Subject: Steerable drive wheel for our 2500 kg vehicle

We build automated guided vehicles for warehouses and need a steerable drive wheel: one module that carries, drives and steers. We expect to buy 400 a year.

Each module carries 2500 kg on indoor concrete, with side knocks of up to 30 % of that load at floor joints. Our 230 V three-phase drives give 3000 W for traction and 1000 W for steering. We need at least 0.8 m/s, 2.5 kN of continuous pull, and the same holding force with the power off. The wheel must turn while the loaded vehicle stands still, at 75 degrees a second or more, and at least 100 degrees each way. The controller needs the absolute steering angle at start-up from a source separate from the motor, plus home and end signals.

The module bolts under our deck: a 202 mm register and twelve M10 screws on a 235 mm circle. The deck's face may be at most 400 mm above the floor. Everything that swings must stay inside a 480 mm circle, and only the wheel may come lower than 35 mm. Above the deck's face, 60 mm is free over the middle, and loose cables may run on to our frame. Our service lift takes 80 kg.

Duty is stop and go, in dust. We want 10,000 running hours before an overhaul, and a tyre that our workshop can change.

Our price aim is 5,000 euros. You are a turning, milling and gear-cutting shop with a foundry nearby. Patterns and simple moulds are fine, but there is no money for dies, and two fitters assemble by hand.

**Design reasoning**

**What the floor does to the wheel**

The load is 2500 × 9.81 = 24.5 kN upward at the tyre, and a knock adds 7.4 kN sideways at the floor. Turning on the spot is the hard steering case. A contact patch about 70 mm square has a mean friction radius of about 27 mm, so at a friction of 0.7 the scrub torque is 0.7 × 24.5 kN × 0.027 m = 460 N m. The tyre stands centred under the steering axis, so the drive's pull does not steer it.

**Where the traction motor can go**

A 3000 W motor in a 130 mm frame, with brake and encoder, is 158 mm long. Upright over a 265 mm tyre it ends 423 mm above the floor. The ceiling is 400 + 60 = 460 mm, which leaves 37 mm for a right-angle gear and the reduction. It would also fill the way for the cables.

So the motor lies in line with the axle. Its cap ends 206 mm from the steering axis, and the 240 mm limit leaves about 30 mm beyond it. No gearbox fits between motor and wheel, so the reduction goes inside the rim.

**Gears in the rim, weight past the gears**

The first stage is planetary, 12/36/84 teeth at module 1.25, or 8 to 1. The second has 15/36/87 teeth at module 2, or 5.8 to 1. Its planets turn on standing pins and drive the rim through inside teeth. With those planets standing, three posts of the hub can reach between them and carry the far wheel bearing and the motor. Driving through a carrier would close that path.

The total is 46.4 to 1. At 3000 rpm the wheel runs at 0.90 m/s. Rated torque is 9.6 × 46.4 × 0.92 = 410 N m, a pull of 3.1 kN. The motor's 14 N m brake holds 14 × 46.4 = 650 N m, or 4.9 kN.

Two 61830 ball bearings straddle the teeth and take 12.3 kN each. Their centres are only 48 mm apart, so a side knock adds 7.4 × 132.5 / 48 = 20 kN to one of them. That is the price of a short wheel. A shim under the motor flange, chosen by measurement, sets their end float.

Both suns have fewer than 17 teeth. They are shifted outward and their planets inward, which avoids undercut and keeps the centre distance. Suns and planets are hobbed and case-hardened 16MnCr5; the rim and the first ring gear are broached 42CrMo4. The tread is a cast polyurethane rubber, 27.5 mm thick, bonded to the rim and keyed in four grooves.

**A steering gear that walks round**

A steering gearbox fixed to the vehicle would hang 162.5 mm from the axis. The traction motor sweeps that circle except for a gap at the rear, and there the bracket's corners would pass the gearbox by only 2 mm. Above the deck there is no height for it. So the toothed ring is bolted to the deck, and the steering motor swings with the wheel while its pinion walks round the ring.

A bought 50 to 1 gearbox and 26/104 teeth at module 2.5 make 200 to 1, or 90 degrees a second. Rated torque is 3.18 × 200 × 0.85 = 541 N m, against the 460 N m of scrub. Peak is 1088 N m, which loads the pinion with 1088 / 4 / 0.0325 / cos 20° = 8.9 kN. The gearbox is therefore specified with taper roller bearings for 9 kN, a splined shaft and a dowelled flange.

The swinging side turns on one row of 36 balls of 12 mm in four-point raceways. Two bearings on a central pivot would block the cables. A side knock tips the ring with 7.4 kN × 0.335 m = 2.5 kN m, and the worst ball then takes about 2.2 kN along the axis. To bear that, the raceways must be induction-hardened, which the model does not call for yet; their static safety is to be worked out too.

A second 26-tooth pinion turns an absolute encoder. Either mesh can crush a finger, so a guard of 1.5 mm sheet on the carrier plate encloses the ring and both pinions. It reaches 207.5 mm from the steering axis, inside the 240 mm limit, and leaves a gap of 1.5 mm round the ring's plain shoulder. A striker under the ring meets a block on the plate at 125 degrees each way. Its vane passes over three switches, for home and for both limits at 122 degrees. Working travel is 120 degrees.

**Bracket and plate: what the price decides**

The bracket reaches over the tyre and down one side. Milled from solid, it needs a block of about 182 × 258 × 160 mm, or 59 kg of steel. A weldment would need jigs and stress relief. A sand casting in ductile iron needs one pattern, and only its pad, hub seat and top face, with the cable channel, are milled. Hollowing the arm to the tyre, with 4.5 mm of air, also saves mass and height. Sand casting asks for 1 degree of draft and 3 mm fillets.

The carrier plate is laser-cut from 12 mm S355, with milled pilots and dowel holes. The guard's roof is laser-cut too, and a bent strip and four posts are welded under it. Round parts are turned from bar, ring or tube. Motors, steering gearbox, encoder and the bearings inside the wheel are bought, because 400 a year would not pay for our own.

**Eight cables through a turning joint**

Cables from both sides enter a channel 36 mm wide and 23 mm deep across the bracket's top, which passes the largest plug of 21 mm. They rise through a 65 mm collar, arch over and run to a clip on the vehicle's frame. About 0.57 m hangs free, so full lock twists it 125 / 0.57 = 220 degrees a metre. A power cable that moves usually needs a bend of 7.5 times its diameter, or 83 mm for the thickest. A 50 mm bend would give only 4.5 times. The wider arch stands 33 mm higher, so the toothed ring is made 25 mm taller and raises the deck's face. A loose distance ring would need a second lip and longer screws. The arch rises 55 mm above the deck's face.

**Built by hand, and opened again**

The treaded rim slides on to the bare hub with one bearing, and the fitter drops each second planet into mesh in view. The gear case with the first carrier closes that stage. Then come the second bearing, the first ring gear, the shim and the motor flange. The wheel unit is bolted to the bracket, then the plate and slewing ring go on top, and the steering drive and encoder below. The guard drops over the ring and both pinions, and four screws hold it. Cables are threaded before the traction motor goes on. The first sun is bonded into the motor's shaft by hand, so no press loads the motor's bearings.

Fluid grease is filled, vented and drained behind a cover on the bracket's outside. A worn tyre is exchanged with its rim. The motor comes off first, and then the wheel unit leaves the bracket, which covers the gear case's screws. The first gear stage and the gear case follow, and then the rim slides off with its bearings and the second planets.

**Check against the brief**

- Drives: met, 230 V motors of 3000 and 1000 W.
- Speed: met, 0.90 m/s against 0.8.
- Continuous pull: met, 3.1 kN against 2.5. Holding: met, 4.9 kN.
- Steering speed and range: met, 90 degrees a second and 120 degrees each way.
- Turning at standstill: 541 N m against an estimated 460; to be tested on the customer's floor.
- Angle, home and end signals: met, by an absolute encoder on its own pinion and three switches.
- Deck interface: met, twelve M10 on 235 mm and a 202 mm lip.
- Deck height: met, 383 mm. Cable arch: about 55 mm of 60; cables that hang free keep no exact bend, so the arch is to be measured.
- Swing circle: met, 423 mm across, set by a corner of the steering gearbox.
- Ground clearance: met on a new, unloaded tyre, 42 mm under the bracket against 35. About 38 is left when the load flattens the tyre over an estimated 68 mm, and 3 mm of wear brings that down to 35. The bracket's leg must be shortened, or the tyre exchanged by then. The cable plugs stay above 70 mm, even when they hang loose.
- Mass: about 75 kg against 80; the first complete module is to be weighed.
- Load of 2500 kg: the bracket's leg sees about 190 MPa in the worst side knock. A softer ductile iron, with roughly 250 MPa yield, would leave a margin of 1.3, which is thin for a casting that holds up a loaded vehicle. So the bracket is poured in EN-GJS-500-7: 320 / 190 = 1.7, with less stretch before it breaks; to be tested. So is the wheel bearing that then takes 33 kN. The 1.7 leaves out the notches at the 3 mm fillets and fatigue from repeated knocks; both must be calculated before the pattern is made.
- 10,000 hours: the wheel bearings are estimated at 16,000 hours of straight running at full load; gears are to be tested. The first planets' needle bearings carry 0.85 kN each at rated torque; at 875 rpm and a capacity of about 4.4 kN, that gives only some 4,500 hours. They must be made longer, unless the duty's mean load proves low enough. The cables would not be expected to last that long in a 50 mm bend, and are to be tested in their 83 mm arch.
- Dust: lip seals close the wheel and the slewing ring, but the steering teeth have only the sheet guard round them, without a seal; to be tested.
- Tyre change: met for a workshop with a press, but slow, because the wheel unit must leave the bracket, the motor and the first gear stage must come out and the bearings go into the new rim.
- Price: not costed, so the aim of 5,000 euros stays open until the module is priced for 400 a year. The cast bracket, laser-cut plate and bought drives serve it.

The weakest spot is the tread. At about 24.5 kN / (72 × 68 mm) = 5 MPa it is hard pressed, and suits stop-and-go duty rather than steady running. Its grade, heating and wear have yet to be settled with the moulder before release. The iron under the cable channel is only 5 to 7.5 mm thick, so the arm's strength lies in its two shoulders.

design.py (build123d, millimetres) builds the pieces and their assembly, and ends with product, the parts list, where each made piece names the folder of its shop programs. Its other words: bodies: what moves as one, the first standing still; joins: how the copies of a body hold; joints: a tree, each at 0 in the pose drawn; stops: copies that meet at the end of a range; couples: gears, screws, belts and cables; cables: drawn only; order: each copy with the way it comes from, and how far; show: about six seconds of the product at work; stands: false if it is held, hung or bolted down; mounted: what a wall, door or bench holds; planet: wheels on a carrier; part_of: the larger machine; in_place: wound, tied or threaded where it sits; carries: the load of its use; yearly: how many are made in a year; spec: the ratings, loads, sizes and flows of such a product; drives: what moves each axis; tools: tool points with their payload; unit: two parts of one bought reducer or screw; tolerances: datums, sizes and fits that matter, by piece. Part 1 of 4:

FILE: design.py
"""Horizontal AGV steerable drive wheel: 2500 kg, 3000 W traction, 1000 W steering."""

from math import acos, copysign, cos, degrees, hypot, pi, radians, sin, sqrt, tan

from build123d import *


# Fits and threads
PLAY = 0.03  # off the shaft of a pilot or journal
PILOT_PLAY = 0.15  # off a pilot that dowels locate
TIGHT = 0.02  # interference of a pressed seat
BEARING_FIT, CUP_FIT = 0.01, 0.03  # interference of a small ball bearing, and of a needle cup
WHEEL_FIT = 0.06  # P7 interference of the wheel bearings' turning outer rings; their standing inner rings slide
LEAD = 0.5  # lead-in chamfer
EDGE = 1  # chamfer on large edges
BREAK = 0.4  # chamfer on milled edges that a hand or a cable meets
PRESSED = {4: 3.99, 5: 4.99, 8: 7.98, 10: 9.98}  # undersize reamers for the pressed end of an m6 dowel
SLIDING = {4: 4.03, 8: 8.03}  # oversize reamers for its sliding end, where a second dowel or a close pilot must go in with it
TRUE_POSITION = 0.02  # zone of the holes for a pair of dowels or a ring of pins, which are cut from one zero
BOND_PLAY = 0.02  # in a bearing's seat, for retaining compound
PITCH = {3: 0.5, 4: 0.7, 5: 0.8, 6: 1, 8: 1.25, 10: 1.5, 12: 1.75}
TAP_DRILL = {3: 2.5, 4: 3.3, 5: 4.2, 6: 5, 8: 6.8, 10: 8.5, 12: 10.2}
CLEAR = {3: 3.4, 4: 4.5, 5: 5.5, 6: 6.6, 8: 9, 10: 11, 12: 13.5}
COUNTERBORE = {6: 11, 8: 14.5, 10: 17.5, 12: 20}
HEAD = {3: 5.5, 4: 7, 5: 8.5, 6: 10, 8: 13, 10: 16, 12: 18}  # ISO 4762
HEX_KEY = {3: 2.5, 4: 3, 5: 4, 6: 5, 8: 6, 10: 8, 12: 10}
SUNK_HEAD = 2.24  # ISO 10642 head, in diameters
SINK = 0.2  # countersunk heads lie this far under the face
DRILL_POINT, REAM_STOCK, REAM_ROOM = 118, 0.2, 1
PRESSURE_ANGLE = 20

# Main heights above the floor
WHEEL_D, WHEEL_W = 265, 88
AXLE_Z = WHEEL_D / 2
PLATE_UNDER, PLATE_T = 300, 12
PLATE_Z = PLATE_UNDER + PLATE_T

# Open steering gears; heights from the top of the plate
STEER_MODULE, RING_TEETH, PINION_TEETH = 2.5, 104, 26
STEER_THIN = 0.12  # off each tooth, for backlash
TEETH_Z0, TEETH_Z1 = 11, 39
RING_TIP_R = STEER_MODULE * (RING_TEETH + 2) / 2
PINION_TIP_R = STEER_MODULE * (PINION_TEETH + 2) / 2
LOBE_DISTANCE = STEER_MODULE * (RING_TEETH + PINION_TEETH) / 2
LOBE_SPREAD = 44
STEER_ANGLE, FEEDBACK_ANGLE = 180 + LOBE_SPREAD, 180 - LOBE_SPREAD
RECESS_R, RECESS_Z = 22.5, 31
WASHER_R, WASHER_T, WASHER_M = 16, 4, 6
PINION_HUB_R, PINION_Z0 = 28, 1
OUTPUT_D, OUTPUT_SPLINES, OUTPUT_SPLINE_D, OUTPUT_SPLINE_W = 23, 6, 28, 6  # ISO 14 spline 6 x 23 x 28, centred on its bore
SPLINE_TIP_PLAY, SPLINE_FLANK_PLAY = 0.3, 0.05  # off the shaft
FEEDBACK_HUB_R, FEEDBACK_Z0, SET_SCREW_M, SET_SCREW_Z = 14.5, -6, 5, 4

# Slewing ring; heights from the top of the plate
MOUNT_Z, SHOULDER_R, SHOULDER_Z = 71, 126.5, 41  # 25 taller than the seal needs, for the height of the cables' arch
LIP_R0, LIP_R1, LIP_Z, LEDGE_Z = 96, 101, 76, 41.5
MOUNT_M, MOUNT_R, MOUNT_COUNT, MOUNT_DEPTH = 10, 117.5, 12, 16
INNER_BORE_R, INNER_Z = 62, 40
RING_SCREW_M, RING_SCREW_R, RING_SCREW_COUNT, RING_SCREW_SEAT, RING_SCREW_DEPTH = 10, 73, 8, 29, 22
BALL_D, BALL_R, BALL_Z, BALL_COUNT, RACE_GAP = 12, 90, 23, 36, 0.75
BALL_STEP, SPACER_D, SPACER_L, SPACER_PLAY, CLOSING_CROWN = 360 / BALL_COUNT, 9, 5, 0.05, 0.6
RACE_ARC, RACE_PLAY, RACE_RELIEF = 6.3, 0.01, 1  # four-point raceway with a grease groove
SPIGOT_R, SPIGOT_H = 65, 3
SEAL_T, SEAL_FOOT, LOWER_SEAL_Z, SEAL_SQUEEZE, LIP_PRESS = 2, 2.5, 7, 0.3, 0.5
PLUG_D, PLUG_PLAY, PLUG_PIN_D, PLUG_PIN_R, PLUG_PIN_DEPTH, PLUG_RACE_D = 16, 0.1, 5, 73, 35, 12.7
PLUG_GROOVE_R, PLUG_GROOVE_Z = 6.5, 4  # for an O-ring 13 x 2
PULL_M, PULL_R, PULL_DEPTH = 3, 3.5, 4.5  # threads that draw the plug and its pin
NIPPLE_M, NIPPLE_DEPTH, NIPPLE_WELL_D, NIPPLE_Z, GREASE_WAY_D = 6, 7.5, 17.5, 29.5, 3
DOWEL_D, DOWEL_R, DOWEL_DEPTH, DOWEL_SLOT_L = 8, 78, 10, 10
RING_SCREW_ANGLES = [(k + 0.5) * 360 / RING_SCREW_COUNT for k in range(RING_SCREW_COUNT)]
MOUNT_ANGLES = [k * 360 / MOUNT_COUNT for k in range(MOUNT_COUNT)]
CORNERS = [45, 135, 225, 315]
CROSS = [0, 90, 180, 270]

# Cable collar and its four-armed holder
HOLDER_T, HOLDER_M, HOLDER_TIP_R, HOLDER_WAIST, HOLDER_HOLE_R, HOLDER_DEPTH = 2.66, 5, 8, 50, 36.2, 10
HOLDER_EYE_D, HOLDER_EYE_R = 3, 46
COLLAR_R, COLLAR_BORE_R, COLLAR_H, COLLAR_ROUND = 44, 32.5, 5, 3
COLLAR_NECK_R, COLLAR_NECK_L, CIRCLIP_R, CIRCLIP_T, CIRCLIP_GROOVE = 36, 20, 34.5, 2.5, 2.65  # DIN 471 groove

# Carrier plate
PLATE_R, LOBE_R, LOBE_BLEND = 156, 46, 40
GUARD_M, GUARD_X, GUARD_Y = 6, 39, 142
GUARD_T, GUARD_INSET, GUARD_GAP, GUARD_ROOF_Z, GUARD_MOUTH_R, GUARD_POST_D = 1.5, 1, 1, 43, 128, 10
LOBE_M, LOBE_SCREW_R, LOBE_SEAT = 6, 35, 6.2
PLATE_BORE_R, LOBE_HOLE_R, LOBE_PILOT_R, LOBE_PILOT_H, LOBE_DOWEL_R = 55, 25, 30, 3, 37.5

# Hard stop, switches and clips
STEER_RANGE, LIMIT_ANGLE, HOME_ANGLE = 125, 122, 200  # it works to 120 each way; the switches trip before the stop
STRIKER_HALF = 15
BLOCK_HALF = 180 - STEER_RANGE - STRIKER_HALF
STOP_R0, STOP_R1, STOP_H, STOP_M, STOP_DOWEL_D = 95.5, 112.5, 8, 6, 8
STOP_R, STOP_DOWEL_DEPTH, BLOCK_T = (STOP_R0 + STOP_R1) / 2, 6, 7.94
VANE_R, VANE_T = 125, 2.5
STRIKER_SCREW_ANGLE, BLOCK_SCREW_ANGLE, BLOCK_DOWEL_ANGLE, STOP_DEPTH = 9, 33, 24, 10
SWITCH_M, SWITCH_PITCH, SWITCH_R, SWITCH_L, SWITCH_GAP = 8, 1, 119, 30, 1.2
SWITCH_ANGLES = [HOME_ANGLE + k * (LIMIT_ANGLE + STRIKER_HALF) for k in (0, 1, -1)]
SWITCH_TOP = TEETH_Z0 - VANE_T - SWITCH_GAP
CLIP_X, CLIP_T, CLIP_W, CLIP_M, CLIP_SCREW_Y = 92, 2, 12, 5, 19
CLIP_R = {1: 8.5, -1: 7}  # each side's clip closes on its four cables

# Bracket; x across the wheel, y up from the axle, z along the axle from the middle of the tread
BRACKET_TOP = PLATE_UNDER - AXLE_Z
BRACKET_HALF, LEG_DROP, LEG_CORNER = 91, 90, 60
LEG_OUT, LEG_IN, ARM_END, ARCH_R, ARCH_FOOT = -71, -47, 80, 137, 106
ARM_CORNER_Z, ARM_END_HALF = 54, 49
DRAFT, CAST_FILLET = 1, 3
PAD_R, PAD_Z, PAD_DRAFT, SEAT_R = 80, -80, 15, 84
POCKET_X, POCKET_Y, POCKET_W, POCKET_H, POCKET_CORNER, POCKET_DEPTH, POCKET_DRAFT = 35, 108, 54, 42, 10, 8, 5
CHANNEL_W, CHANNEL_DEPTH, WELL_R = 36, 23, 45  # cable channel, which every plug passes
COVER_R, COVER_T, COVER_SPIGOT, COVER_M, COVER_SCREW_R, COVER_DEPTH = 77, 4, 4, 5, 66, 10
COVER_SCREW_ANGLES, JACK_ANGLES = [90, 210, 330], [60, 240]  # a driver reaches the cover's screws and jacking threads past the steering motor
VENT_D, VENT_R = 4, 41
CORD, CORD_GROOVE = 2, 2.65

# Wheel; z along the axle from the middle of the tread
TREAD_W, TREAD_ROUND = 86, 7
RIM_R = 105
RIM_GROOVE_W, RIM_GROOVE_DEPTH, RIM_GROOVE_PITCH, RIM_GROOVE_COUNT = 5, 2, 20, 4  # they key the tread
RIM_GROOVES = [(k - (RIM_GROOVE_COUNT - 1) / 2) * RIM_GROOVE_PITCH - RIM_GROOVE_W / 2 for k in range(RIM_GROOVE_COUNT)]
WHEEL_BEARING, WHEEL_BEARING_Z = (150, 190, 20), 14  # 61830
WHEEL_BALL_D = 12
WHEEL_SEAL = (165, 190, 8)
RIM_TEETH_HALF, RIM_SHOULDER_R = 12.5, 90.5
JOURNAL_R, RIM_BORE_R, LAND_R = (WHEEL_BEARING[0] - PLAY) / 2, (WHEEL_BEARING[1] - WHEEL_FIT) / 2, WHEEL_SEAL[0] / 2
ABUT_R, ABUT_Z = 80, WHEEL_BEARING_Z + WHEEL_BEARING[2]
LAND_Z = WHEEL_W / 2 - WHEEL_SEAL[2]
# The gap under the motor flange is measured and shimmed with one or two sheets of 0.3 to 1.52, to an end float under 0.1
SHIM_GAP, SHIM_T, SHIM_PLAY = 0.8, 0.76, 0.2
SKIRT_Z = ABUT_Z + SHIM_GAP

# Wheel gears: a planetary stage of 8 to 1, then a star stage of 5.8 to 1 on to the rim
MODULE_1, SUN_1, PLANET_1, RING_1, SHIFT_1, THIN_1 = 1.25, 12, 36, 84, 0.4, 0.06
MODULE_2, SUN_2, PLANET_2, RING_2, SHIFT_2, THIN_2 = 2, 15, 36, 87, 0.3, 0.08
ORBIT_1, ORBIT_2 = MODULE_1 * (SUN_1 + PLANET_1) / 2, MODULE_2 * (SUN_2 + PLANET_2) / 2
RATIO_1, RATIO_2 = 1 + RING_1 / SUN_1, RING_2 / SUN_2
STUB = 0.8  # addendum of inside teeth, in modules
PLANET_ANGLES = [90, 210, 330]
POST_ANGLES = [30, 150, 270]
NEEDLE_1, THRUST_1 = (10, 14, 10), (10, 24, 1)  # HK1010, AS1024
NEEDLE_2, THRUST_2 = (20, 26, 20), (20, 35, 1)  # HK2020, AS2035
SUN_BEARING, CARRIER_BEARING = (15, 32, 9), (45, 58, 7)  # 6002, 61809
SUN_SEAT_R, CARRIER_SEAT_R = (SUN_BEARING[1] + BOND_PLAY) / 2, (CARRIER_BEARING[1] - BEARING_FIT) / 2
END_FLOAT = 0.15  # each side of a planet

# Hub, gear case, ring gear and motor flange
HUB_FACE, HUB_SPIGOT_R, HUB_SPIGOT_Z, HUB_POCKET_R, HUB_WALL_Z = -46, 45, -54, 35, -28
STAR_HALF, POST_R, POST_BORE_R, PLANET_ROOM_R, SUN_RELIEF_R = 13, 74, 27, 39.5, 13
HUB_M, HUB_SCREW_R, HUB_SCREW_SPREAD, HUB_SCREW_SEAT, HUB_SCREW_DEPTH = 12, 58, 16, -64, 20
HUB_DOWEL_D, HUB_DOWEL_R = 10, 68
POST_M, POST_SCREW_R, POST_SCREW_SPREAD, POST_SCREW_SEAT, POST_DOWEL_R = 8, 61.5, 11, -30, 47
PIN_SEAT_Z, PIN_STUB_D, PIN_END_Z = -26, 14, 25
CASE_FLOOR_Z, CASE_ROOM_R, CASE_RELIEF_R, CASE_LIP_R, CASE_RIM_Z, CASE_CLEAR = 28, 41, 45, 27, 33.5, 1
RING_1_R, RING_1_Z, CASE_M, CASE_SCREW_R, CASE_SCREW_SPREAD = 67, 40, 5, 62.5, 30
CASE_DOWEL_D, CASE_DOWEL_SEAT, CASE_DOWEL_DEPTH = 4, 5, 3.5
SHANK_D, SHANK_L, SHANK_KEY, SHANK_KEYSEAT = 12, 22, (4, 16), 2.5  # DIN 6885
SIX = [k * 60 for k in range(6)]
HUB_SCREW_ANGLES = [a + k * HUB_SCREW_SPREAD for a in PLANET_ANGLES for k in (-1, 1)]  # each comes out past the steering motor
POST_SCREW_ANGLES = [a + k * POST_SCREW_SPREAD for a in POST_ANGLES for k in (-1, 1)]
CASE_SCREW_ANGLES = [a + k * CASE_SCREW_SPREAD for a in PLANET_ANGLES for k in (-1, 0, 1)]
PLANET_2_W = 2 * (STAR_HALF - THRUST_2[2] - END_FLOAT)

# First carrier: three posts and a cheek hold the far ends of its pins
CARRIER_R, CARRIER_Z0, CARRIER_SHOULDER_R, SPLINE_BORE_R = 40, 22.5, 24, 14.5
CARRIER_POST_R, CARRIER_ROOM_R = 26, 24.5
CHEEK_T, CHEEK_BORE_R, CHEEK_M, CHEEK_SCREW_R, CHEEK_DEPTH = 4.76, 15, 5, 33, 9
PIN_1_SEAT_D, PIN_1_END_Z, PLANET_1_W, SHOULDER_GAP = 8, 45, 10.4, 0.1
CARRIER_PIN_ANGLES, CARRIER_POST_ANGLES = SIX[::2], SIX[1::2]
CARRIER_BEARING_Z = STAR_HALF + SHOULDER_GAP
PLANET_1_Z = CASE_FLOOR_Z + THRUST_1[2] + END_FLOAT
CHEEK_Z = PLANET_1_Z + PLANET_1_W + END_FLOAT + THRUST_1[2]

# Fluid grease is filled to the level of its plug, 17 under the axle, and passes through the gear case to the first stage
FILL_M, FILL_R, FILL_ANGLE, BREATHER_ANGLE, FILL_RING = 8, 27, 330, 90, (8.2, 11.4, 1)
DRAIN_R, DRAIN_ANGLE, DRAIN_DEPTH = 68, 299, 15
PASSAGE_D, PASSAGE_R, PASSAGE_SPREAD = 8, 47, 20
PASSAGE_ANGLES = [a + k * PASSAGE_SPREAD for a in POST_ANGLES for k in (-1, 1)]

# Traction motor, 130 frame; z along the axle from the middle of the tread
MOTOR_FACE, MOTOR_HALF, MOTOR_CORNER_R, MOTOR_FLANGE_T = 47.5, 65, 82.5, 12
MOTOR_PILOT_R, MOTOR_PILOT_H, MOTOR_M, MOTOR_SCREW_R = 55, 5, 8, 72.5
MOTOR_RECESS_R = 47
MOTOR_GROOVE_R, MOTOR_GROOVE_Z = 56.5, 43.4  # for an O-ring 110 x 2
MOTOR_BODY_END, MOTOR_SHIELD_END, MOTOR_CAP_END, MOTOR_CAP_R = 154, 160, 206, 40
MOTOR_FLAT, MOTOR_NOTCH, MOTOR_RIBS, MOTOR_RIB_W = 40, 50, (25, 29, 33, 37), 1.6
NOTCH_GROOVES, NOTCH_GROOVE_W = (54, 57.5, 61), 1.2
TIE_M, TIE_AT, TIE_WASHER = 6, (-58, 35), (6.2, 10.5, 3)
BOX_W, BOX_L, BOX_H, BOX_SLOPE, BOX_WALL, BOX_SCREW, BOX_SEAT = 38, 44, 20, 8, 2.5, (14.5, 17), 11
POWER_BOX_AT, PLINTH, PEDESTAL_Y, PEDESTAL_Z = (-10, 131), (35, 41, 4), 53, 186
NAME_PLATE, NAME_PLATE_AT = (40, 31, 0.4), (2, 103)
SHAFT_END_Z = 40.5
T_STATOR, T_STACK, T_WINDING = (35, 58), (74, 116), (63.5, 126)
T_FRONT_BEARING, T_FRONT_Z, T_REAR_BEARING, T_SEAL = (25, 52, 15), 55.5, (17, 40, 12), (25, 40, 7)
BRAKE_R, BRAKE_BORE_R, BRAKE_Z, BRAKE_PLATE_T, BRAKE_DISC_T, BRAKE_GAP = 50, 20, 127.5, 3, 4, 0.15
BRAKE_COIL, BRAKE_PIN_R, BRAKE_SPRING = (28, 39, 11), 45.5, (4, 6, 10)
ARMATURE_Z = BRAKE_Z + BRAKE_PLATE_T + BRAKE_DISC_T + 2 * BRAKE_GAP
BRAKE_MAGNET_Z = ARMATURE_Z + BRAKE_DISC_T
T_TARGET_Z, TARGET, SENSE_GAP, BOARD_R, BOARD_POST_R = 176, (4, 2.5), 1.2, 27, 22.5  # encoder magnet and board
LEAD_WAY_D, LEAD_WAY_R = 6, 32  # for the leads of the brake and the thermal protector
AIR_GAP, MAGNET_T, SLOTS = 0.5, 3, 12
TERMINAL, PROTECTOR, T_PROTECTOR_AT, S_PROTECTOR_AT = (20, 6, 10), (2, 2.5), (0, 52.3), (0, 27)

# Steering gearbox, 90 frame, 50 to 1; z from its mounting face
GEARBOX_R, GEARBOX_SEAM_Z, BARREL_Z0, BARREL_Z1 = 45, -11, -19, -77
NECK_Z, ADAPTER_CORNER_Z, ADAPTER_CORNER_R, GEARBOX_END = -95, -111, 59, -125
ACCESS_R, ACCESS_AT = 8.5, (14, -106)
ADAPTER_SLOT, ADAPTER_SLOTS_X, ADAPTER_SLOTS_Z = (4, 1.2), (13.5, 19), -121
GEARBOX_BEARING, GEARBOX_RING_R, GEARBOX_RATIOS = (30, 55, 13), 35, (5, 10)
INPUT_BEARING_Z, STAGE_Z, DISC_T = -94, (-41, -62, -76), 5
# Two taper roller bearings 32006 stand back to back on a rib, under a preloading nut; the front one takes 21 of its 44 kN at peak torque
OUTPUT_BEARING, OUTPUT_CUP_W, OUTPUT_RIB_Z, OUTPUT_NUT = (30, 55, 17), 13, (-22, -18), (30, 42, 3.5)
OUTPUT_TOP = PLATE_T + RECESS_Z - 0.5

# Steering motor, 80 frame; z from its mounting face
S_HALF, S_CORNER_R, S_FLAT, S_FLANGE_T, S_BODY_END, S_CAP_END = 40, 53, 25, 9, -103, -125
S_PILOT_R, S_PILOT_H, S_M, S_SCREW_R, S_SHAFT_D, S_SHAFT_L, S_KEY = 35, 3, 5, 45, 19, 35, (6, 22)
S_TIE_M, S_TIE_AT = 4, (22, 36)
S_GROOVE, S_GROOVE_Y, S_CAP_NOTCH = (0.8, 2), 33.5, (3, 7)
S_STATOR, S_STACK, S_WINDING, S_WALL_Z = (20.5, 35), (-79, -29), (-89, -19), -92
S_FRONT_BEARING, S_FRONT_Z, S_REAR_BEARING, S_TARGET_Z, S_BOX_Z = (20, 42, 12), -14, (12, 28, 8), -107, -96

# Feedback encoder, 58 mm clamping flange, and its mount
MOUNT_DISC_R, MOUNT_DISC_T = 43, 10
ENCODER_R, ENCODER_L, ENCODER_PILOT_R, ENCODER_PILOT_H, ENCODER_M, ENCODER_SCREW_R = 29, 45, 18, 10, 4, 24
ENCODER_SHAFT_D, ENCODER_SHAFT_L, ENCODER_FLAT = 10, 20, 4.5

# Harness; its middle line rises through the collar and bends away to the rear
HARNESS_X, HARNESS_Y, HARNESS_Z, HARNESS_BEND, HARNESS_DIP = -13, -12, 343, 83, 8  # the bend is 7.5 times the thickest cable
WRAP_R, WRAP_T, WRAP_PITCH, WRAP_GAP, WRAP_START, WRAP_TURNS = 10.7, 1.6, 22, 2, 26, 22
WRAP_LEAN = {1: 0.5, -1: 0.1}  # each side's cables slope into the wrap
HARNESS_RUN, HARNESS_DROP, HARNESS_CLIP_R, TAIL_L, TAIL_SPREAD = 133, 103, 12, 55, 3.2
POWER_PLUG, SIGNAL_PLUG, SWITCH_PLUG = (17, 21, 55), (12, 15, 45), (8, 10, 32)  # thread, diameter and length
# Places across the bundle: traction and steering power; traction, steering and feedback signals; home and both limit switches
POWER_SEATS, SIGNAL_SEATS, SWITCH_SEATS = [(4.9, 0.9), (-3.5, 5.4)], [(2, -7.2), (-7.4, -1), (-4.2, -6.2)], [(-2.2, -1.2), (6.6, -6), (3.2, 8.3)]


def polar(radius, angle):
    return radius * cos(radians(angle)), radius * sin(radians(angle))


def around(radius, angles, z=0, down=True):
    """Places on a circle, facing up; or facing down, for what enters from below."""
    return [Location((*polar(radius, a), z), (0 if down else 180, 0, 0)) for a in angles]


def section(*corners):
    """Half section of a round piece. A corner is (r, z), (r, z, chamfer) or (r, z, 0, radius)."""
    with BuildSketch(Plane.XZ) as sketch:
        with BuildLine():
            Polyline(*[c[:2] for c in corners], close=True)
        make_face()
        for c in (c for c in corners if len(c) > 2):
            vertex = sketch.vertices().sort_by_distance((*c[:2], 0))[0]
            chamfer(vertex, c[2]) if c[2] else fillet(vertex, c[3])
    return sketch.sketch


def band(r0, r1, z0, z1):
    return section((r0, z0), (r1, z0), (r1, z1), (r0, z1))


def turned(profile):
    with BuildPart() as part:
        revolve(profile, Axis.Z)
    return part.part


def cut(tool, places):
    with Locations(*places):
        add(tool, mode=Mode.SUBTRACT)


def point_length(d):
    return d / 2 / tan(radians(DRILL_POINT / 2))


def reamed(d, depth):
    r, deep = (round(d) - REAM_STOCK) / 2, depth + REAM_ROOM
    return turned(section((0, 0), (d / 2, 0), (d / 2, -depth), (r, -depth), (r, -deep), (0, -deep - point_length(2 * r))))


def bored(d, depth):
    return turned(band(0, d / 2, -depth, 0))


def broken_edge(d):
    """The chamfer that breaks the edge of a hole."""
    return turned(section((0, 0), (d / 2 + BREAK, 0), (d / 2, -BREAK), (0, -BREAK)))


def tap_drill_depth(m, depth):
    return depth + 2.5 * PITCH[m]


def tapped(m, depth):
    r, deep = TAP_DRILL[m] / 2, tap_drill_depth(m, depth)
    return turned(section((0, 0), (m / 2, 0), (m / 2, -depth), (r, -depth), (r, -deep), (0, -deep - point_length(2 * r))))


def counterbored(m, seat, depth):
    wide, r = COUNTERBORE[m] / 2, CLEAR[m] / 2
    return turned(section((0, 0), (wide, 0), (wide, -seat), (r, -seat), (r, -depth), (0, -depth)))


def countersunk(m, depth):
    wide, r = SUNK_HEAD * m / 2 + SINK, CLEAR[m] / 2
    return turned(section((0, 0), (wide, 0), (r, r - wide), (r, -depth), (0, -depth)))


def flank(module, count, shift, thin, tip, root):
    """One involute flank from root to tip, as (radius, angle from the tooth's middle)."""
    alpha, pitch = radians(PRESSURE_ANGLE), module * count / 2
    base, low, high = pitch * cos(alpha), pitch + module * (shift - root), pitch + module * (shift + tip)
    half = (module * (pi / 2 + 2 * shift * tan(alpha)) - thin) / 2 / pitch + tan(alpha) - alpha
    start = max(base, low)
    radii = [start + (high - start) * (k / 5) ** 1.5 for k in range(6)]
    points = [(r, degrees(half - tan(acos(base / r)) + acos(base / r))) for r in radii]
    return [(low, points[0][1]), *points] if low < base else points


def teeth(module, count, shift=0, thin=0, tip=1.1, root=1.25, z=0):
    """Outline of a spur gear with a tooth on +X; the blank gives the tips."""
    side, step = flank(module, count, shift, thin, tip, root), 360 / count
    (low, wide), (high, narrow) = side[0], side[-1]
    with BuildLine() as tooth:
        for way in (-1, 1):
            points = [polar(r, way * a) for r, a in side]
            Spline(*points[-6:])
            if len(points) > 6:
                Line(*points[:2])
        ThreePointArc(polar(high, -narrow), (high, 0), polar(high, narrow))
        ThreePointArc(polar(low, wide), polar(low, step / 2), polar(low, step - wide))
    outline = Wire([edge.rotate(Axis.Z, k * step) for k in range(count) for edge in tooth.edges()])
    face = Plane.XY.offset(z) * Face(outline)
    return face if face.normal_at().Z > 0 else -face


def tip_radius(module, count, shift):
    return module * (count / 2 + 1 + shift)


def inside_tip_radius(module, count, shift):
    return module * (count / 2 - shift - STUB)


def sector(r0, r1, half):
    with BuildSketch() as sketch:
        with BuildLine():
            for r in (r0, r1):
                CenterArc((0, 0), r, -half, 2 * half)
            for a in (-half, half):
                Line(polar(r0, a), polar(r1, a))
        make_face()
    return sketch.sketch


# The tooth spaces of the inside gears, as the broaches cut them
RING_1_SPACES = (MODULE_1, RING_1, -SHIFT_1, -THIN_1, 1.25, 1.1)
RING_2_SPACES = (MODULE_2, RING_2, -SHIFT_2, -THIN_2, 1.25, 1.1)
SPLINE_SPACES = (MODULE_2, SUN_2, SHIFT_2, 0, 1.05, 0.7)
RACE_OFFSET = (RACE_ARC - BALL_D / 2 - RACE_PLAY) * sin(radians(45))
RACE_DEPTH = BALL_D / 2 + 0.5


def race_points(way):
    """Gothic arch of one ring (way 1 outer, -1 inner): mouth, contact and foot of the upper flank, as (r, height over the balls)."""
    mouth = sqrt(RACE_ARC**2 - (RACE_GAP + RACE_OFFSET) ** 2) - RACE_OFFSET
    contact = RACE_ARC * sin(radians(45)) - RACE_OFFSET
    foot = sqrt(RACE_ARC**2 - (RACE_RELIEF + RACE_OFFSET) ** 2) - RACE_OFFSET
    return [(BALL_R + way * r, z) for r, z in ((RACE_GAP, mouth), (contact, contact), (foot, RACE_RELIEF))]


def raceway(way):
    upper, lower = ([(r, BALL_Z + side * z) for r, z in race_points(way)] for side in (1, -1))
    floor = BALL_R + way * RACE_DEPTH
    with BuildSketch(Plane.XZ) as sketch:
        with BuildLine():
            ThreePointArc(*upper)
            ThreePointArc(*lower)
            Polyline(upper[2], (floor, upper[2][1]), (floor, lower[2][1]), lower[2])
            Polyline(upper[0], (BALL_R, upper[0][1]), (BALL_R, lower[0][1]), lower[0])
        make_face()
    return sketch.sketch


# Slewing ring


def gear_ring_section():
    bore = BALL_R + RACE_GAP
    return section((bore, TEETH_Z0, LEAD), (RING_TIP_R, TEETH_Z0, EDGE), (RING_TIP_R, TEETH_Z1), (SHOULDER_R, SHOULDER_Z), (SHOULDER_R, MOUNT_Z, LEAD),
                   (LIP_R1, MOUNT_Z), (LIP_R1, LIP_Z, EDGE), (LIP_R0, LIP_Z, LEAD), (LIP_R0, LEDGE_Z), (bore, LEDGE_Z, LEAD))


def make_gear_ring():
    with BuildPart() as part:
        revolve(gear_ring_section(), Axis.Z)
        revolve(raceway(1), Axis.Z, mode=Mode.SUBTRACT)
        revolve(band(LIP_R0, LIP_R0 + SEAL_FOOT, LEDGE_Z, LEDGE_Z + SEAL_T), Axis.Z, mode=Mode.SUBTRACT)
        cut(tapped(MOUNT_M, MOUNT_DEPTH), around(MOUNT_R, MOUNT_ANGLES, MOUNT_Z))
        cut(tapped(STOP_M, STOP_DEPTH), around(STOP_R, [HOME_ANGLE + k * STRIKER_SCREW_ANGLE for k in (-1, 1)], TEETH_Z0, down=False))
        cut(reamed(PRESSED[STOP_DOWEL_D], STOP_DOWEL_DEPTH), around(STOP_R, [HOME_ANGLE], TEETH_Z0, down=False))
        extrude(teeth(STEER_MODULE, RING_TEETH, thin=STEER_THIN), LIP_Z + 1, mode=Mode.INTERSECT)
    return part.part


def inner_ring_section():
    outside, spigot = BALL_R - RACE_GAP, SPIGOT_R - PILOT_PLAY / 2
    return section((INNER_BORE_R, -SPIGOT_H, LEAD), (spigot, -SPIGOT_H, LEAD), (spigot, 0), (outside, 0, LEAD), (outside, INNER_Z, LEAD), (INNER_BORE_R, INNER_Z, EDGE))


def make_inner_ring():
    outside = BALL_R - RACE_GAP
    with BuildPart() as part:
        revolve(inner_ring_section(), Axis.Z)
        revolve(raceway(-1), Axis.Z, mode=Mode.SUBTRACT)
        revolve(band(outside - SEAL_FOOT, outside, LOWER_SEAL_Z, LOWER_SEAL_Z + SEAL_T), Axis.Z, mode=Mode.SUBTRACT)
        cut(counterbored(RING_SCREW_M, INNER_Z - RING_SCREW_SEAT, INNER_Z), around(RING_SCREW_R, RING_SCREW_ANGLES, INNER_Z))
        cut(broken_edge(COUNTERBORE[RING_SCREW_M]), around(RING_SCREW_R, RING_SCREW_ANGLES, INNER_Z))
        cut(tapped(HOLDER_M, HOLDER_DEPTH), around(RING_SCREW_R, CORNERS, INNER_Z))
        cut(reamed(DOWEL_D, DOWEL_DEPTH), around(DOWEL_R, [90], down=False))
        # Loading hole with its pin; a well for the grease gun, and the way from it to the raceway
        cut(bored(PLUG_D, BALL_R - INNER_BORE_R + 2), [Location((-BALL_R, 0, BALL_Z), (0, -90, 0))])
        cut(reamed(PRESSED[PLUG_PIN_D], PLUG_PIN_DEPTH), around(PLUG_PIN_R, [180], down=False))
        cut(bored(NIPPLE_WELL_D, INNER_Z - NIPPLE_Z), around(RING_SCREW_R, [270], INNER_Z))
        cut(broken_edge(NIPPLE_WELL_D), around(RING_SCREW_R, [270], INNER_Z))
        cut(tapped(NIPPLE_M, NIPPLE_DEPTH), around(RING_SCREW_R, [270], NIPPLE_Z))
        cut(bored(GREASE_WAY_D, BALL_R - RING_SCREW_R), [Location((0, -BALL_R, BALL_Z), (90, 0, 0))])
    return part.part


PLUG_L = BALL_R - RACE_GAP - INNER_BORE_R - 1


def loading_plug_section():
    r = (PLUG_D - PLUG_PLAY) / 2
    return section((0, 0), (r, 0, LEAD), (r, PLUG_L, LEAD), (0, PLUG_L))


def make_loading_plug():
    """Along z from the inner ring's bore; its hollow end lies a little back from the raceway"""
    with BuildPart() as part:
        revolve(loading_plug_section(), Axis.Z)
        revolve(band(PLUG_GROOVE_R, PLUG_D / 2, PLUG_GROOVE_Z, PLUG_GROOVE_Z + CORD_GROOVE), Axis.Z, mode=Mode.SUBTRACT)
        with Locations(Location((0, 0, -INNER_BORE_R), (90, 0, 0))):
            Torus(BALL_R, PLUG_RACE_D / 2, mode=Mode.SUBTRACT)
        cut(bored(PLUG_PIN_D, PLUG_D), [Location((0, PLUG_D / 2, PLUG_PIN_R - INNER_BORE_R), (-90, 0, 0))])
        # In line with the pin, for a handle that clocks the plug and draws it
        cut(tapped(PULL_M, PULL_DEPTH), around(PULL_R, [90, 270], down=False))
    return part.part


def make_plug_pin():
    """DIN 7979 D, with its drawing thread outward."""
    with BuildPart() as part:
        add(make_dowel(PLUG_PIN_D, PLUG_PIN_DEPTH))
        cut(tapped(PULL_M, PULL_DEPTH), around(0, [0], down=False))
    return part.part


def make_ball():
    with BuildPart() as part:
        Sphere(BALL_D / 2)
    return part.part


def make_ball_spacer():
    half = BALL_R * sin(radians(BALL_STEP / 2))
    with BuildPart() as part:
        Cylinder(SPACER_D / 2, SPACER_L, rotation=(90, 0, 0))
        with Locations((0, half, 0), (0, -half, 0)):
            Sphere(BALL_D / 2 + SPACER_PLAY, mode=Mode.SUBTRACT)
    return part.part


def make_closing_spacer():
    """Cupped toward the row and crowned toward the last ball, which slips in between two of them."""
    half = BALL_R * sin(radians(BALL_STEP / 2))
    crown = BALL_D / 2 + SPACER_PLAY - half
    with BuildPart() as part:
        revolve(section((0, crown), (0.5, crown), (SPACER_D / 2, crown + CLOSING_CROWN), (SPACER_D / 2, SPACER_L / 2), (0, SPACER_L / 2)), Axis.Z)
        with Locations((0, 0, half)):
            Sphere(BALL_D / 2 + SPACER_PLAY, mode=Mode.SUBTRACT)
    return part.part


def make_upper_seal():
    foot, lip, top = LIP_R0 + SEAL_FOOT, BALL_R - RACE_GAP - 2, LEDGE_Z + SEAL_T + SEAL_SQUEEZE
    return turned(section((foot, LEDGE_Z), (foot, top), (lip + 1, top), (lip - 1, INNER_Z - LIP_PRESS), (lip + 0.5, INNER_Z - LIP_PRESS), (BALL_R, LEDGE_Z)))


def make_lower_seal():
    foot, lip, top = BALL_R - RACE_GAP - SEAL_FOOT, BALL_R + 4, LOWER_SEAL_Z + SEAL_T + SEAL_SQUEEZE
    return turned(section((foot, LOWER_SEAL_Z), (BALL_R + 1, LOWER_SEAL_Z), (lip, TEETH_Z0 + LIP_PRESS), (lip - 1.5, TEETH_Z0 + LIP_PRESS), (BALL_R, top), (foot, top)))


def make_grease_nipple():
    """DIN 71412 A, M6"""
    with BuildPart() as part:
        revolve(section((0.8, -5.5), (NIPPLE_M / 2, -5.5, LEAD), (NIPPLE_M / 2, 0), (2.2, 3), (2.2, 5), (3.25, 6.5), (3.25, 7.5), (2, 10), (0.8, 10)), Axis.Z)
        with BuildSketch():
            RegularPolygon(3.5, 6, major_radius=False)
            Circle(0.8, mode=Mode.SUBTRACT)
        extrude(amount=3)
    return part.part


def holder_outline():
    """Four round tips joined by hollow arcs."""
    tip = polar(RING_SCREW_R, 45)[0]
    rise = tip - HOLDER_WAIST
    hollow = (tip**2 + rise**2 - HOLDER_TIP_R**2) / (2 * (HOLDER_TIP_R + rise))
    centre, middle = Vector(HOLDER_WAIST + hollow, 0), Vector(tip, tip)
    touch = middle + (centre - middle).normalized() * HOLDER_TIP_R
    with BuildSketch() as sketch:
        with BuildLine():
            for a in CROSS:
                ThreePointArc(*[Vector(p).rotate(Axis.Z, a) for p in ((touch.X, -touch.Y), (HOLDER_WAIST, 0), touch)])
                ThreePointArc(*[Vector(p).rotate(Axis.Z, a) for p in (touch, polar(RING_SCREW_R + HOLDER_TIP_R, 45), (touch.Y, touch.X))])
        make_face()
    return sketch.sketch


def make_collar_holder():
    with BuildPart() as part:
        extrude(holder_outline(), HOLDER_T)
        Hole(HOLDER_HOLE_R)
        with Locations(*around(RING_SCREW_R, CORNERS)):
            Hole(CLEAR[HOLDER_M] / 2)
        with Locations(*around(HOLDER_EYE_R, CORNERS)):
            Hole(HOLDER_EYE_D / 2)
    return part.part


def cable_collar_section():
    return section((COLLAR_BORE_R, -COLLAR_NECK_L, EDGE), (COLLAR_NECK_R, -COLLAR_NECK_L, EDGE), (COLLAR_NECK_R, 0), (COLLAR_R, 0, LEAD),
                   (COLLAR_R, COLLAR_H, 0, COLLAR_ROUND), (COLLAR_BORE_R, COLLAR_H, 0, COLLAR_ROUND))


def make_cable_collar():
    with BuildPart() as part:
        revolve(cable_collar_section(), Axis.Z)
        revolve(band(CIRCLIP_R, COLLAR_NECK_R, -HOLDER_T - CIRCLIP_GROOVE, -HOLDER_T), Axis.Z, mode=Mode.SUBTRACT)
    return part.part


def make_circlip():
    with BuildPart() as part:
        extrude(sector(CIRCLIP_R, CIRCLIP_R + 6.8, 174), CIRCLIP_T)
        with Locations(*around(CIRCLIP_R + 3.8, [-169, 169])):
            Hole(1.5)
    return part.part


# Plate and what it carries

STEER_AT, FEEDBACK_AT = polar(LOBE_DISTANCE, STEER_ANGLE), polar(LOBE_DISTANCE, FEEDBACK_ANGLE)
LOBE_SCREWS = [(x + dx, y + dy) for x, y in (STEER_AT, FEEDBACK_AT) for dx, dy in (polar(LOBE_SCREW_R, a) for a in CROSS)]
LOBE_DOWEL_AT = polar(LOBE_DISTANCE - LOBE_DOWEL_R, STEER_ANGLE)  # it takes the gearbox's reaction, under the gear ring
GUARD_HOLES = [(i * GUARD_X, j * GUARD_Y) for i, j in ((-1, -1), (1, -1), (1, 1), (-1, 1))]
CLIP_SCREWS = [(CLIP_X, -CLIP_SCREW_Y), (-CLIP_X, CLIP_SCREW_Y)]
BLOCK_ANGLE = HOME_ANGLE - 180
BLOCK_SCREW_ANGLES = [BLOCK_ANGLE + k * BLOCK_SCREW_ANGLE for k in (-1, 1)]
BLOCK_DOWEL_ANGLES = [BLOCK_ANGLE + k * BLOCK_DOWEL_ANGLE for k in (-1, 1)]


def plate_outline(inset=0):
    """A half round on the motor's side; straight edges run to the two lobes."""
    x, y = FEEDBACK_AT
    r, lobe = PLATE_R - inset, LOBE_R - inset
    with BuildSketch() as sketch:
        Circle(r)
        Polygon((0, r), (x, r), (-r, y), (-r, -y), (x, -r), (0, -r), align=None)
        with Locations(STEER_AT, FEEDBACK_AT):
            Circle(lobe)
        fillet([v for v in sketch.vertices() if abs(hypot(v.X - x, abs(v.Y) - y) - lobe) < 0.01], LOBE_BLEND + inset)
    return sketch.sketch


def dowel_slot():
    """It points at the round dowel hole, so that the bracket's second dowel only clocks the plate"""
    with BuildSketch() as sketch:
        with Locations((0, -DOWEL_R)):
            SlotOverall(DOWEL_SLOT_L, SLIDING[DOWEL_D], rotation=90)
    return sketch.sketch


def make_carrier_plate():
    with BuildPart() as part:
        extrude(plate_outline(), -PLATE_T)
        Hole(SPIGOT_R, SPIGOT_H + LEAD)
        chamfer(part.faces().sort_by(Axis.Z)[-1].edges(), LEAD)
        Hole(PLATE_BORE_R)
        with Locations(STEER_AT, FEEDBACK_AT):
            Hole(LOBE_HOLE_R)
        cut(bored(2 * LOBE_PILOT_R, LOBE_PILOT_H + 1), around(LOBE_DISTANCE, [STEER_ANGLE, FEEDBACK_ANGLE], -PLATE_T, down=False))
        chamfer(part.faces().sort_by(Axis.Z)[0].edges(), BREAK)
        cut(broken_edge(2 * PLATE_BORE_R), [(0, 0, -SPIGOT_H - LEAD)])
        cut(broken_edge(2 * LOBE_HOLE_R), [STEER_AT, FEEDBACK_AT])
        cut(counterbored(LOBE_M, LOBE_SEAT, PLATE_T), LOBE_SCREWS)
        cut(broken_edge(COUNTERBORE[LOBE_M]), LOBE_SCREWS)
        cut(bored(CLEAR[RING_SCREW_M], PLATE_T), around(RING_SCREW_R, RING_SCREW_ANGLES))
        cut(bored(DOWEL_D, PLATE_T), around(DOWEL_R, [90]))
        extrude(dowel_slot(), -PLATE_T, mode=Mode.SUBTRACT)
        cut(bored(PRESSED[STOP_DOWEL_D], PLATE_T), around(STOP_R, BLOCK_DOWEL_ANGLES))
        cut(bored(PRESSED[DOWEL_D], PLATE_T), [LOBE_DOWEL_AT])
        cut(bored(STOP_M, PLATE_T), around(STOP_R, BLOCK_SCREW_ANGLES))
        cut(bored(SWITCH_M, PLATE_T), around(SWITCH_R, SWITCH_ANGLES))
        cut(bored(CLIP_M, PLATE_T), CLIP_SCREWS)
        cut(bored(GUARD_M, PLATE_T), GUARD_HOLES)
        cut(broken_edge(GUARD_M), [*GUARD_HOLES, *[Location((*at, -PLATE_T), (180, 0, 0)) for at in GUARD_HOLES]])
    return part.part


def make_guard():
    """Sheet roof with a bent strip and four posts welded under it; it encloses the steering gears and swings with the plate."""
    with BuildPart() as part:
        extrude(plate_outline(GUARD_INSET), GUARD_ROOF_Z + GUARD_T)
        extrude(plate_outline(GUARD_INSET + GUARD_T), GUARD_ROOF_Z, mode=Mode.SUBTRACT)
        # Only the posts stand on the plate
        extrude(plate_outline(), GUARD_GAP, mode=Mode.SUBTRACT)
        Hole(GUARD_MOUTH_R)
        with Locations(*GUARD_HOLES):
            Cylinder(GUARD_POST_D / 2, GUARD_ROOF_Z, align=(Align.CENTER, Align.CENTER, Align.MIN))
        with Locations(*GUARD_HOLES):
            Hole(CLEAR[GUARD_M] / 2)
    return part.part


def make_striker():
    """Drawn with its seat down; it hangs under the gear ring."""
    with BuildPart() as part:
        extrude(sector(STOP_R0, STOP_R1, STRIKER_HALF), STOP_H)
        extrude(sector(STOP_R1, VANE_R, STRIKER_HALF), VANE_T)
        cut(countersunk(STOP_M, STOP_H), around(STOP_R, [-STRIKER_SCREW_ANGLE, STRIKER_SCREW_ANGLE], STOP_H))
        # Blind, so that the dowel cannot drop out
        cut(bored(STOP_DOWEL_D, STOP_DOWEL_DEPTH + 0.3), around(STOP_R, [0], down=False))
        cut(bored(STOP_DOWEL_D - REAM_STOCK, STOP_DOWEL_DEPTH + 0.9), around(STOP_R, [0], down=False))
    return part.part


def make_stop_block():
    with BuildPart() as part:
        extrude(sector(STOP_R0, STOP_R1, BLOCK_HALF), BLOCK_T)
        cut(countersunk(STOP_M, BLOCK_T), around(STOP_R, [-BLOCK_SCREW_ANGLE, BLOCK_SCREW_ANGLE], BLOCK_T))
        cut(bored(SLIDING[STOP_DOWEL_D], BLOCK_T), around(STOP_R, [-BLOCK_DOWEL_ANGLE, BLOCK_DOWEL_ANGLE], BLOCK_T))
    return part.part


def make_proximity_switch():
    return turned(section((0, 0), (SWITCH_M / 2, 0, LEAD), (SWITCH_M / 2, 3 - SWITCH_L), (3, 3 - SWITCH_L), (2.5, -SWITCH_L), (0, -SWITCH_L)))


def make_cable_clip(radius):
    """Rubber-lined P-clip; its tab lies under the face z = 0 and its loop runs along x."""
    with BuildPart() as part:
        with BuildSketch(Plane.YZ):
            with Locations((-(CLIP_SCREW_Y + CLIP_W / 2) / 2, -CLIP_T / 2)):
                Rectangle(CLIP_SCREW_Y + CLIP_W / 2, CLIP_T)
            with Locations((0, -radius - CLIP_T + 0.5)):
                Circle(radius + CLIP_T - 0.6)
                Circle(radius, mode=Mode.SUBTRACT)
        extrude(amount=CLIP_W / 2, both=True)
        cut(bored(CLEAR[CLIP_M], CLIP_T), [(0, -CLIP_SCREW_Y)])
    return part.part


def pinion_section(bore_r, hub_r, z0):
    return section((bore_r, z0, LEAD), (hub_r, z0, LEAD), (hub_r, TEETH_Z0), (PINION_TIP_R, TEETH_Z0, LEAD), (PINION_TIP_R, TEETH_Z1, LEAD),
                   (RECESS_R, TEETH_Z1, LEAD), (RECESS_R, RECESS_Z), (bore_r, RECESS_Z, LEAD))


def steering_pinion_section():
    return pinion_section(OUTPUT_D / 2, PINION_HUB_R, PINION_Z0)


def splines(outside, width, z):
    """The straight-sided splines of the gearbox's shaft, without their core."""
    with BuildSketch(Plane.XY.offset(z)) as sketch:
        with PolarLocations(0, OUTPUT_SPLINES):
            Rectangle(outside, width, align=(Align.MIN, Align.CENTER))
        Circle(outside / 2, mode=Mode.INTERSECT)
    return sketch.sketch


def make_steering_pinion():
    with BuildPart() as part:
        revolve(steering_pinion_section(), Axis.Z)
        extrude(teeth(STEER_MODULE, PINION_TEETH, thin=STEER_THIN), TEETH_Z1 + 1, mode=Mode.INTERSECT)
        extrude(splines(OUTPUT_SPLINE_D, OUTPUT_SPLINE_W, 0), TEETH_Z1, mode=Mode.SUBTRACT)
    return part.part


def pinion_washer_section():
    wide, r = SUNK_HEAD * WASHER_M / 2, CLEAR[WASHER_M] / 2
    return section((r, 0), (WASHER_R, 0, LEAD), (WASHER_R, WASHER_T, LEAD), (wide, WASHER_T), (r, WASHER_T + r - wide))


def make_pinion_washer():
    with BuildPart() as part:
        revolve(pinion_washer_section(), Axis.Z)
    return part.part


def feedback_pinion_section():
    return pinion_section(ENCODER_SHAFT_D / 2, FEEDBACK_HUB_R, FEEDBACK_Z0)


def make_feedback_pinion():
    with BuildPart() as part:
        revolve(feedback_pinion_section(), Axis.Z)
        extrude(teeth(STEER_MODULE, PINION_TEETH, thin=STEER_THIN, z=FEEDBACK_Z0 - 1), TEETH_Z1 - FEEDBACK_Z0 + 2, mode=Mode.INTERSECT)
        cut(bored(SET_SCREW_M, FEEDBACK_HUB_R), [Location((FEEDBACK_HUB_R, 0, SET_SCREW_Z), (0, 90, 0))])
    return part.part


def encoder_mount_section():
    pilot = LOBE_PILOT_R - PLAY / 2
    return section((ENCODER_PILOT_R, -MOUNT_DISC_T, LEAD), (MOUNT_DISC_R, -MOUNT_DISC_T, LEAD), (MOUNT_DISC_R, 0, LEAD), (pilot, 0),
                   (pilot, LOBE_PILOT_H, LEAD), (ENCODER_PILOT_R, LOBE_PILOT_H, LEAD))


def make_encoder_mount():
    with BuildPart() as part:
        revolve(encoder_mount_section(), Axis.Z)
        cut(bored(LOBE_M, MOUNT_DISC_T), around(LOBE_SCREW_R, CROSS))
        cut(countersunk(ENCODER_M, MOUNT_DISC_T + LOBE_PILOT_H), around(ENCODER_SCREW_R, PLANET_ANGLES, LOBE_PILOT_H))
    return part.part


def make_encoder_case():
    pilot = ENCODER_PILOT_R - PLAY / 2
    with BuildPart() as part:
        revolve(section((0, -ENCODER_L), (ENCODER_R, -ENCODER_L, 2), (ENCODER_R, 0, LEAD), (pilot, 0), (pilot, ENCODER_PILOT_H, LEAD), (0, ENCODER_PILOT_H)), Axis.Z)
        cut(bored(ENCODER_SHAFT_D + PLAY, ENCODER_L / 2), [(0, 0, ENCODER_PILOT_H)])
        cut(tapped(ENCODER_M, 9), around(ENCODER_SCREW_R, PLANET_ANGLES))
    return part.part


def make_encoder_shaft():
    r, top = (ENCODER_SHAFT_D - PLAY) / 2, ENCODER_PILOT_H + ENCODER_SHAFT_L
    with BuildPart() as part:
        revolve(section((0, ENCODER_PILOT_H - ENCODER_L / 2), (r, ENCODER_PILOT_H - ENCODER_L / 2), (r, top, LEAD), (0, top)), Axis.Z)
        with Locations((ENCODER_FLAT, 0, top)):
            Box(r, 2 * r, ENCODER_SHAFT_L - 2, align=(Align.MIN, Align.CENTER, Align.MAX), mode=Mode.SUBTRACT)
    return part.part

# Bracket and wheel

ON_BRACKET = Plane((0, BRACKET_TOP, 0), x_dir=(0, 0, 1), z_dir=(0, 1, 0))  # the top face, with the plate's x and y


def bracket_casting(stock=0):
    """The sand casting, parted at the leg's outer face; stock lies on the faces that are milled."""
    slope, top = tan(radians(DRAFT)), BRACKET_TOP + stock + (ARM_END - LEG_OUT) * tan(radians(DRAFT))
    with BuildPart() as part:
        with BuildSketch(Plane.XY.offset(LEG_OUT)) as leg:
            Polygon((-BRACKET_HALF, -LEG_DROP), (BRACKET_HALF, -LEG_DROP), (BRACKET_HALF, top), (-BRACKET_HALF, top), align=None)
            fillet(leg.vertices().group_by(Axis.Y)[0], LEG_CORNER)
        extrude(amount=ARM_END - LEG_OUT, taper=DRAFT)
        # Room for the wheel, and the flat feet of the arch
        rise = (ARM_END + 1 - LEG_IN) * slope
        revolve(section((0, LEG_IN), (ARCH_R, LEG_IN, 0, CAST_FILLET), (ARCH_R + rise, ARM_END + 1), (0, ARM_END + 1)), Axis.Z, mode=Mode.SUBTRACT)
        with BuildSketch(Plane.YZ) as feet:
            Polygon((0, LEG_IN), (ARCH_FOOT, LEG_IN), (ARCH_FOOT + rise, ARM_END + 1), (0, ARM_END + 1), align=None)
            fillet(feet.vertices().sort_by_distance((ARCH_FOOT, LEG_IN, 0))[0], CAST_FILLET)
        extrude(amount=ARCH_R, both=True, mode=Mode.SUBTRACT)
        with BuildSketch(Plane.XZ):
            corner = Polygon((BRACKET_HALF - 2, ARM_CORNER_Z), (ARCH_R, ARM_CORNER_Z - 1), (ARCH_R, ARM_END), (ARM_END_HALF, ARM_END), align=None)
            mirror(corner, Plane.YZ)
        extrude(amount=top, both=True, mode=Mode.SUBTRACT)
        # Hub seat, and the pad outside with two pockets
        revolve(section((0, LEG_IN), (SEAT_R + 1, LEG_IN), (SEAT_R - stock, HUB_FACE + stock), (0, HUB_FACE + stock)), Axis.Z)
        with BuildSketch(Plane.XY.offset(LEG_OUT)):
            Circle(PAD_R)
            Rectangle(2 * PAD_R, top, align=(Align.CENTER, Align.MIN))
        extrude(amount=PAD_Z - stock - LEG_OUT, taper=PAD_DRAFT)
        foot = part.edges().filter_by_position(Axis.Z, LEG_OUT - 0.01, LEG_OUT + 0.01)
        fillet([e for e in foot if abs(hypot((e @ 0.5).X, min((e @ 0.5).Y, 0)) - PAD_R) < 0.01], CAST_FILLET)
        cut(bracket_pocket(stock), [(x, POCKET_Y, PAD_Z + POCKET_DEPTH) for x in (-POCKET_X, POCKET_X)])
    return part.part


def bracket_pocket(stock):
    with BuildPart() as part:
        with BuildSketch():
            RectangleRounded(POCKET_W, POCKET_H, POCKET_CORNER)
        extrude(amount=-POCKET_DEPTH - stock, taper=-POCKET_DRAFT)
        fillet(part.faces().sort_by(Axis.Z)[-1].edges(), CAST_FILLET)
    return part.part


def make_bracket():
    with BuildPart() as part:
        add(bracket_casting())
        split(bisect_by=ON_BRACKET, keep=Keep.BOTTOM)
        with BuildSketch(ON_BRACKET):
            Rectangle(2 * ARM_END + 2, CHANNEL_W)
            Circle(WELL_R)
        extrude(amount=-CHANNEL_DEPTH, mode=Mode.SUBTRACT)
        # The edges of the top face, the pad and the channel's mouths are broken
        edges = part.edges()
        top, pad, end = edges.group_by(Axis.Y)[-1], edges.group_by(Axis.Z)[0], edges.group_by(Axis.Z)[-1]
        mouth = end.filter_by_position(Axis.X, -CHANNEL_W, CHANNEL_W).filter_by(GeomType.LINE)
        chamfer([e for e in edges if e in top or e in pad or e in mouth], BREAK)
        revolve(section((0, PAD_Z), (HUB_SPIGOT_R + EDGE, PAD_Z), (HUB_SPIGOT_R, PAD_Z + EDGE), (HUB_SPIGOT_R, HUB_FACE - EDGE), (HUB_SPIGOT_R + EDGE, HUB_FACE), (0, HUB_FACE)),
                Axis.Z, mode=Mode.SUBTRACT)
        cut(counterbored(HUB_M, HUB_SCREW_SEAT - PAD_Z, HUB_FACE - PAD_Z), around(HUB_SCREW_R, HUB_SCREW_ANGLES, PAD_Z, down=False))
        cut(broken_edge(COUNTERBORE[HUB_M]), around(HUB_SCREW_R, HUB_SCREW_ANGLES, PAD_Z, down=False))
        cut(bored(COUNTERBORE[FILL_M], HUB_FACE - PAD_Z), around(DRAIN_R, [DRAIN_ANGLE], HUB_FACE))
        cut(broken_edge(COUNTERBORE[FILL_M]), around(DRAIN_R, [DRAIN_ANGLE], PAD_Z, down=False))
        cut(tapped(COVER_M, COVER_DEPTH), around(COVER_SCREW_R, COVER_SCREW_ANGLES, PAD_Z, down=False))
        cut(reamed(HUB_DOWEL_D, DOWEL_DEPTH), around(HUB_DOWEL_R, [90], HUB_FACE))
        cut(tapped(RING_SCREW_M, RING_SCREW_DEPTH), [ON_BRACKET.location * p for p in around(RING_SCREW_R, RING_SCREW_ANGLES)])
        cut(reamed(PRESSED[DOWEL_D], DOWEL_DEPTH), [ON_BRACKET.location * p for p in around(DOWEL_R, [90, 270])])
    return part.part


def hub_cover_section():
    spigot = HUB_SPIGOT_R - 2 * PLAY
    return section((0, -COVER_T), (COVER_R, -COVER_T, EDGE), (COVER_R, 0), (spigot, 0), (spigot, COVER_SPIGOT, EDGE), (0, COVER_SPIGOT))


def make_hub_cover():
    """Keeps dust off the plugs and the breather; its own screws jack it off."""
    with BuildPart() as part:
        revolve(hub_cover_section(), Axis.Z)
        cut(bored(CLEAR[COVER_M], COVER_T), around(COVER_SCREW_R, COVER_SCREW_ANGLES))
        cut(bored(COVER_M, COVER_T), around(COVER_SCREW_R, JACK_ANGLES))
        cut(bored(VENT_D, COVER_T + COVER_SPIGOT), around(VENT_R, [270], COVER_SPIGOT))
    return part.part


def hub_section():
    spigot, seat, floor = HUB_SPIGOT_R - PLAY / 2, SUN_SEAT_R, -STAR_HALF - SUN_BEARING[2]
    return section((0, HUB_WALL_Z), (HUB_POCKET_R, HUB_WALL_Z), (HUB_POCKET_R, HUB_SPIGOT_Z, LEAD), (spigot, HUB_SPIGOT_Z, EDGE), (spigot, HUB_FACE),
                   (LAND_R, HUB_FACE, 1.5), (LAND_R, -LAND_Z), (ABUT_R, -LAND_Z), (ABUT_R, -ABUT_Z), (JOURNAL_R, -ABUT_Z), (JOURNAL_R, -WHEEL_BEARING_Z),
                   (POST_R, -STAR_HALF), (POST_R, STAR_HALF, LEAD), (POST_BORE_R, STAR_HALF, LEAD), (POST_BORE_R, -STAR_HALF),
                   (seat, -STAR_HALF, LEAD), (seat, floor), (SUN_RELIEF_R, floor), (SUN_RELIEF_R, floor - 1), (0, floor - 1))


def make_hub():
    """Stands still on the bracket; three posts reach between the second planets to carry the motor's side."""
    with BuildPart() as part:
        revolve(hub_section(), Axis.Z)
        cut(bored(2 * PLANET_ROOM_R, 2 * STAR_HALF), around(ORBIT_2, PLANET_ANGLES, STAR_HALF))
        cut(bored(NEEDLE_2[0], -STAR_HALF - PIN_SEAT_Z), around(ORBIT_2, PLANET_ANGLES, -STAR_HALF))
        cut(reamed(PRESSED[DOWEL_D], DOWEL_DEPTH), around(POST_DOWEL_R, POST_ANGLES[:2], STAR_HALF))
        cut(counterbored(POST_M, POST_SCREW_SEAT - HUB_FACE, STAR_HALF - HUB_FACE), around(POST_SCREW_R, POST_SCREW_ANGLES, HUB_FACE, down=False))
        cut(tapped(HUB_M, HUB_SCREW_DEPTH), around(HUB_SCREW_R, HUB_SCREW_ANGLES, HUB_FACE, down=False))
        cut(reamed(PRESSED[HUB_DOWEL_D], DOWEL_DEPTH), around(HUB_DOWEL_R, [90], HUB_FACE, down=False))
        cut(bored(FILL_M, -STAR_HALF - HUB_WALL_Z), around(FILL_R, [FILL_ANGLE, BREATHER_ANGLE], -STAR_HALF))
        cut(bored(TAP_DRILL[FILL_M], -STAR_HALF - HUB_FACE), around(DRAIN_R, [DRAIN_ANGLE], -STAR_HALF))
        cut(bored(FILL_M, DRAIN_DEPTH), around(DRAIN_R, [DRAIN_ANGLE], HUB_FACE, down=False))
    return part.part
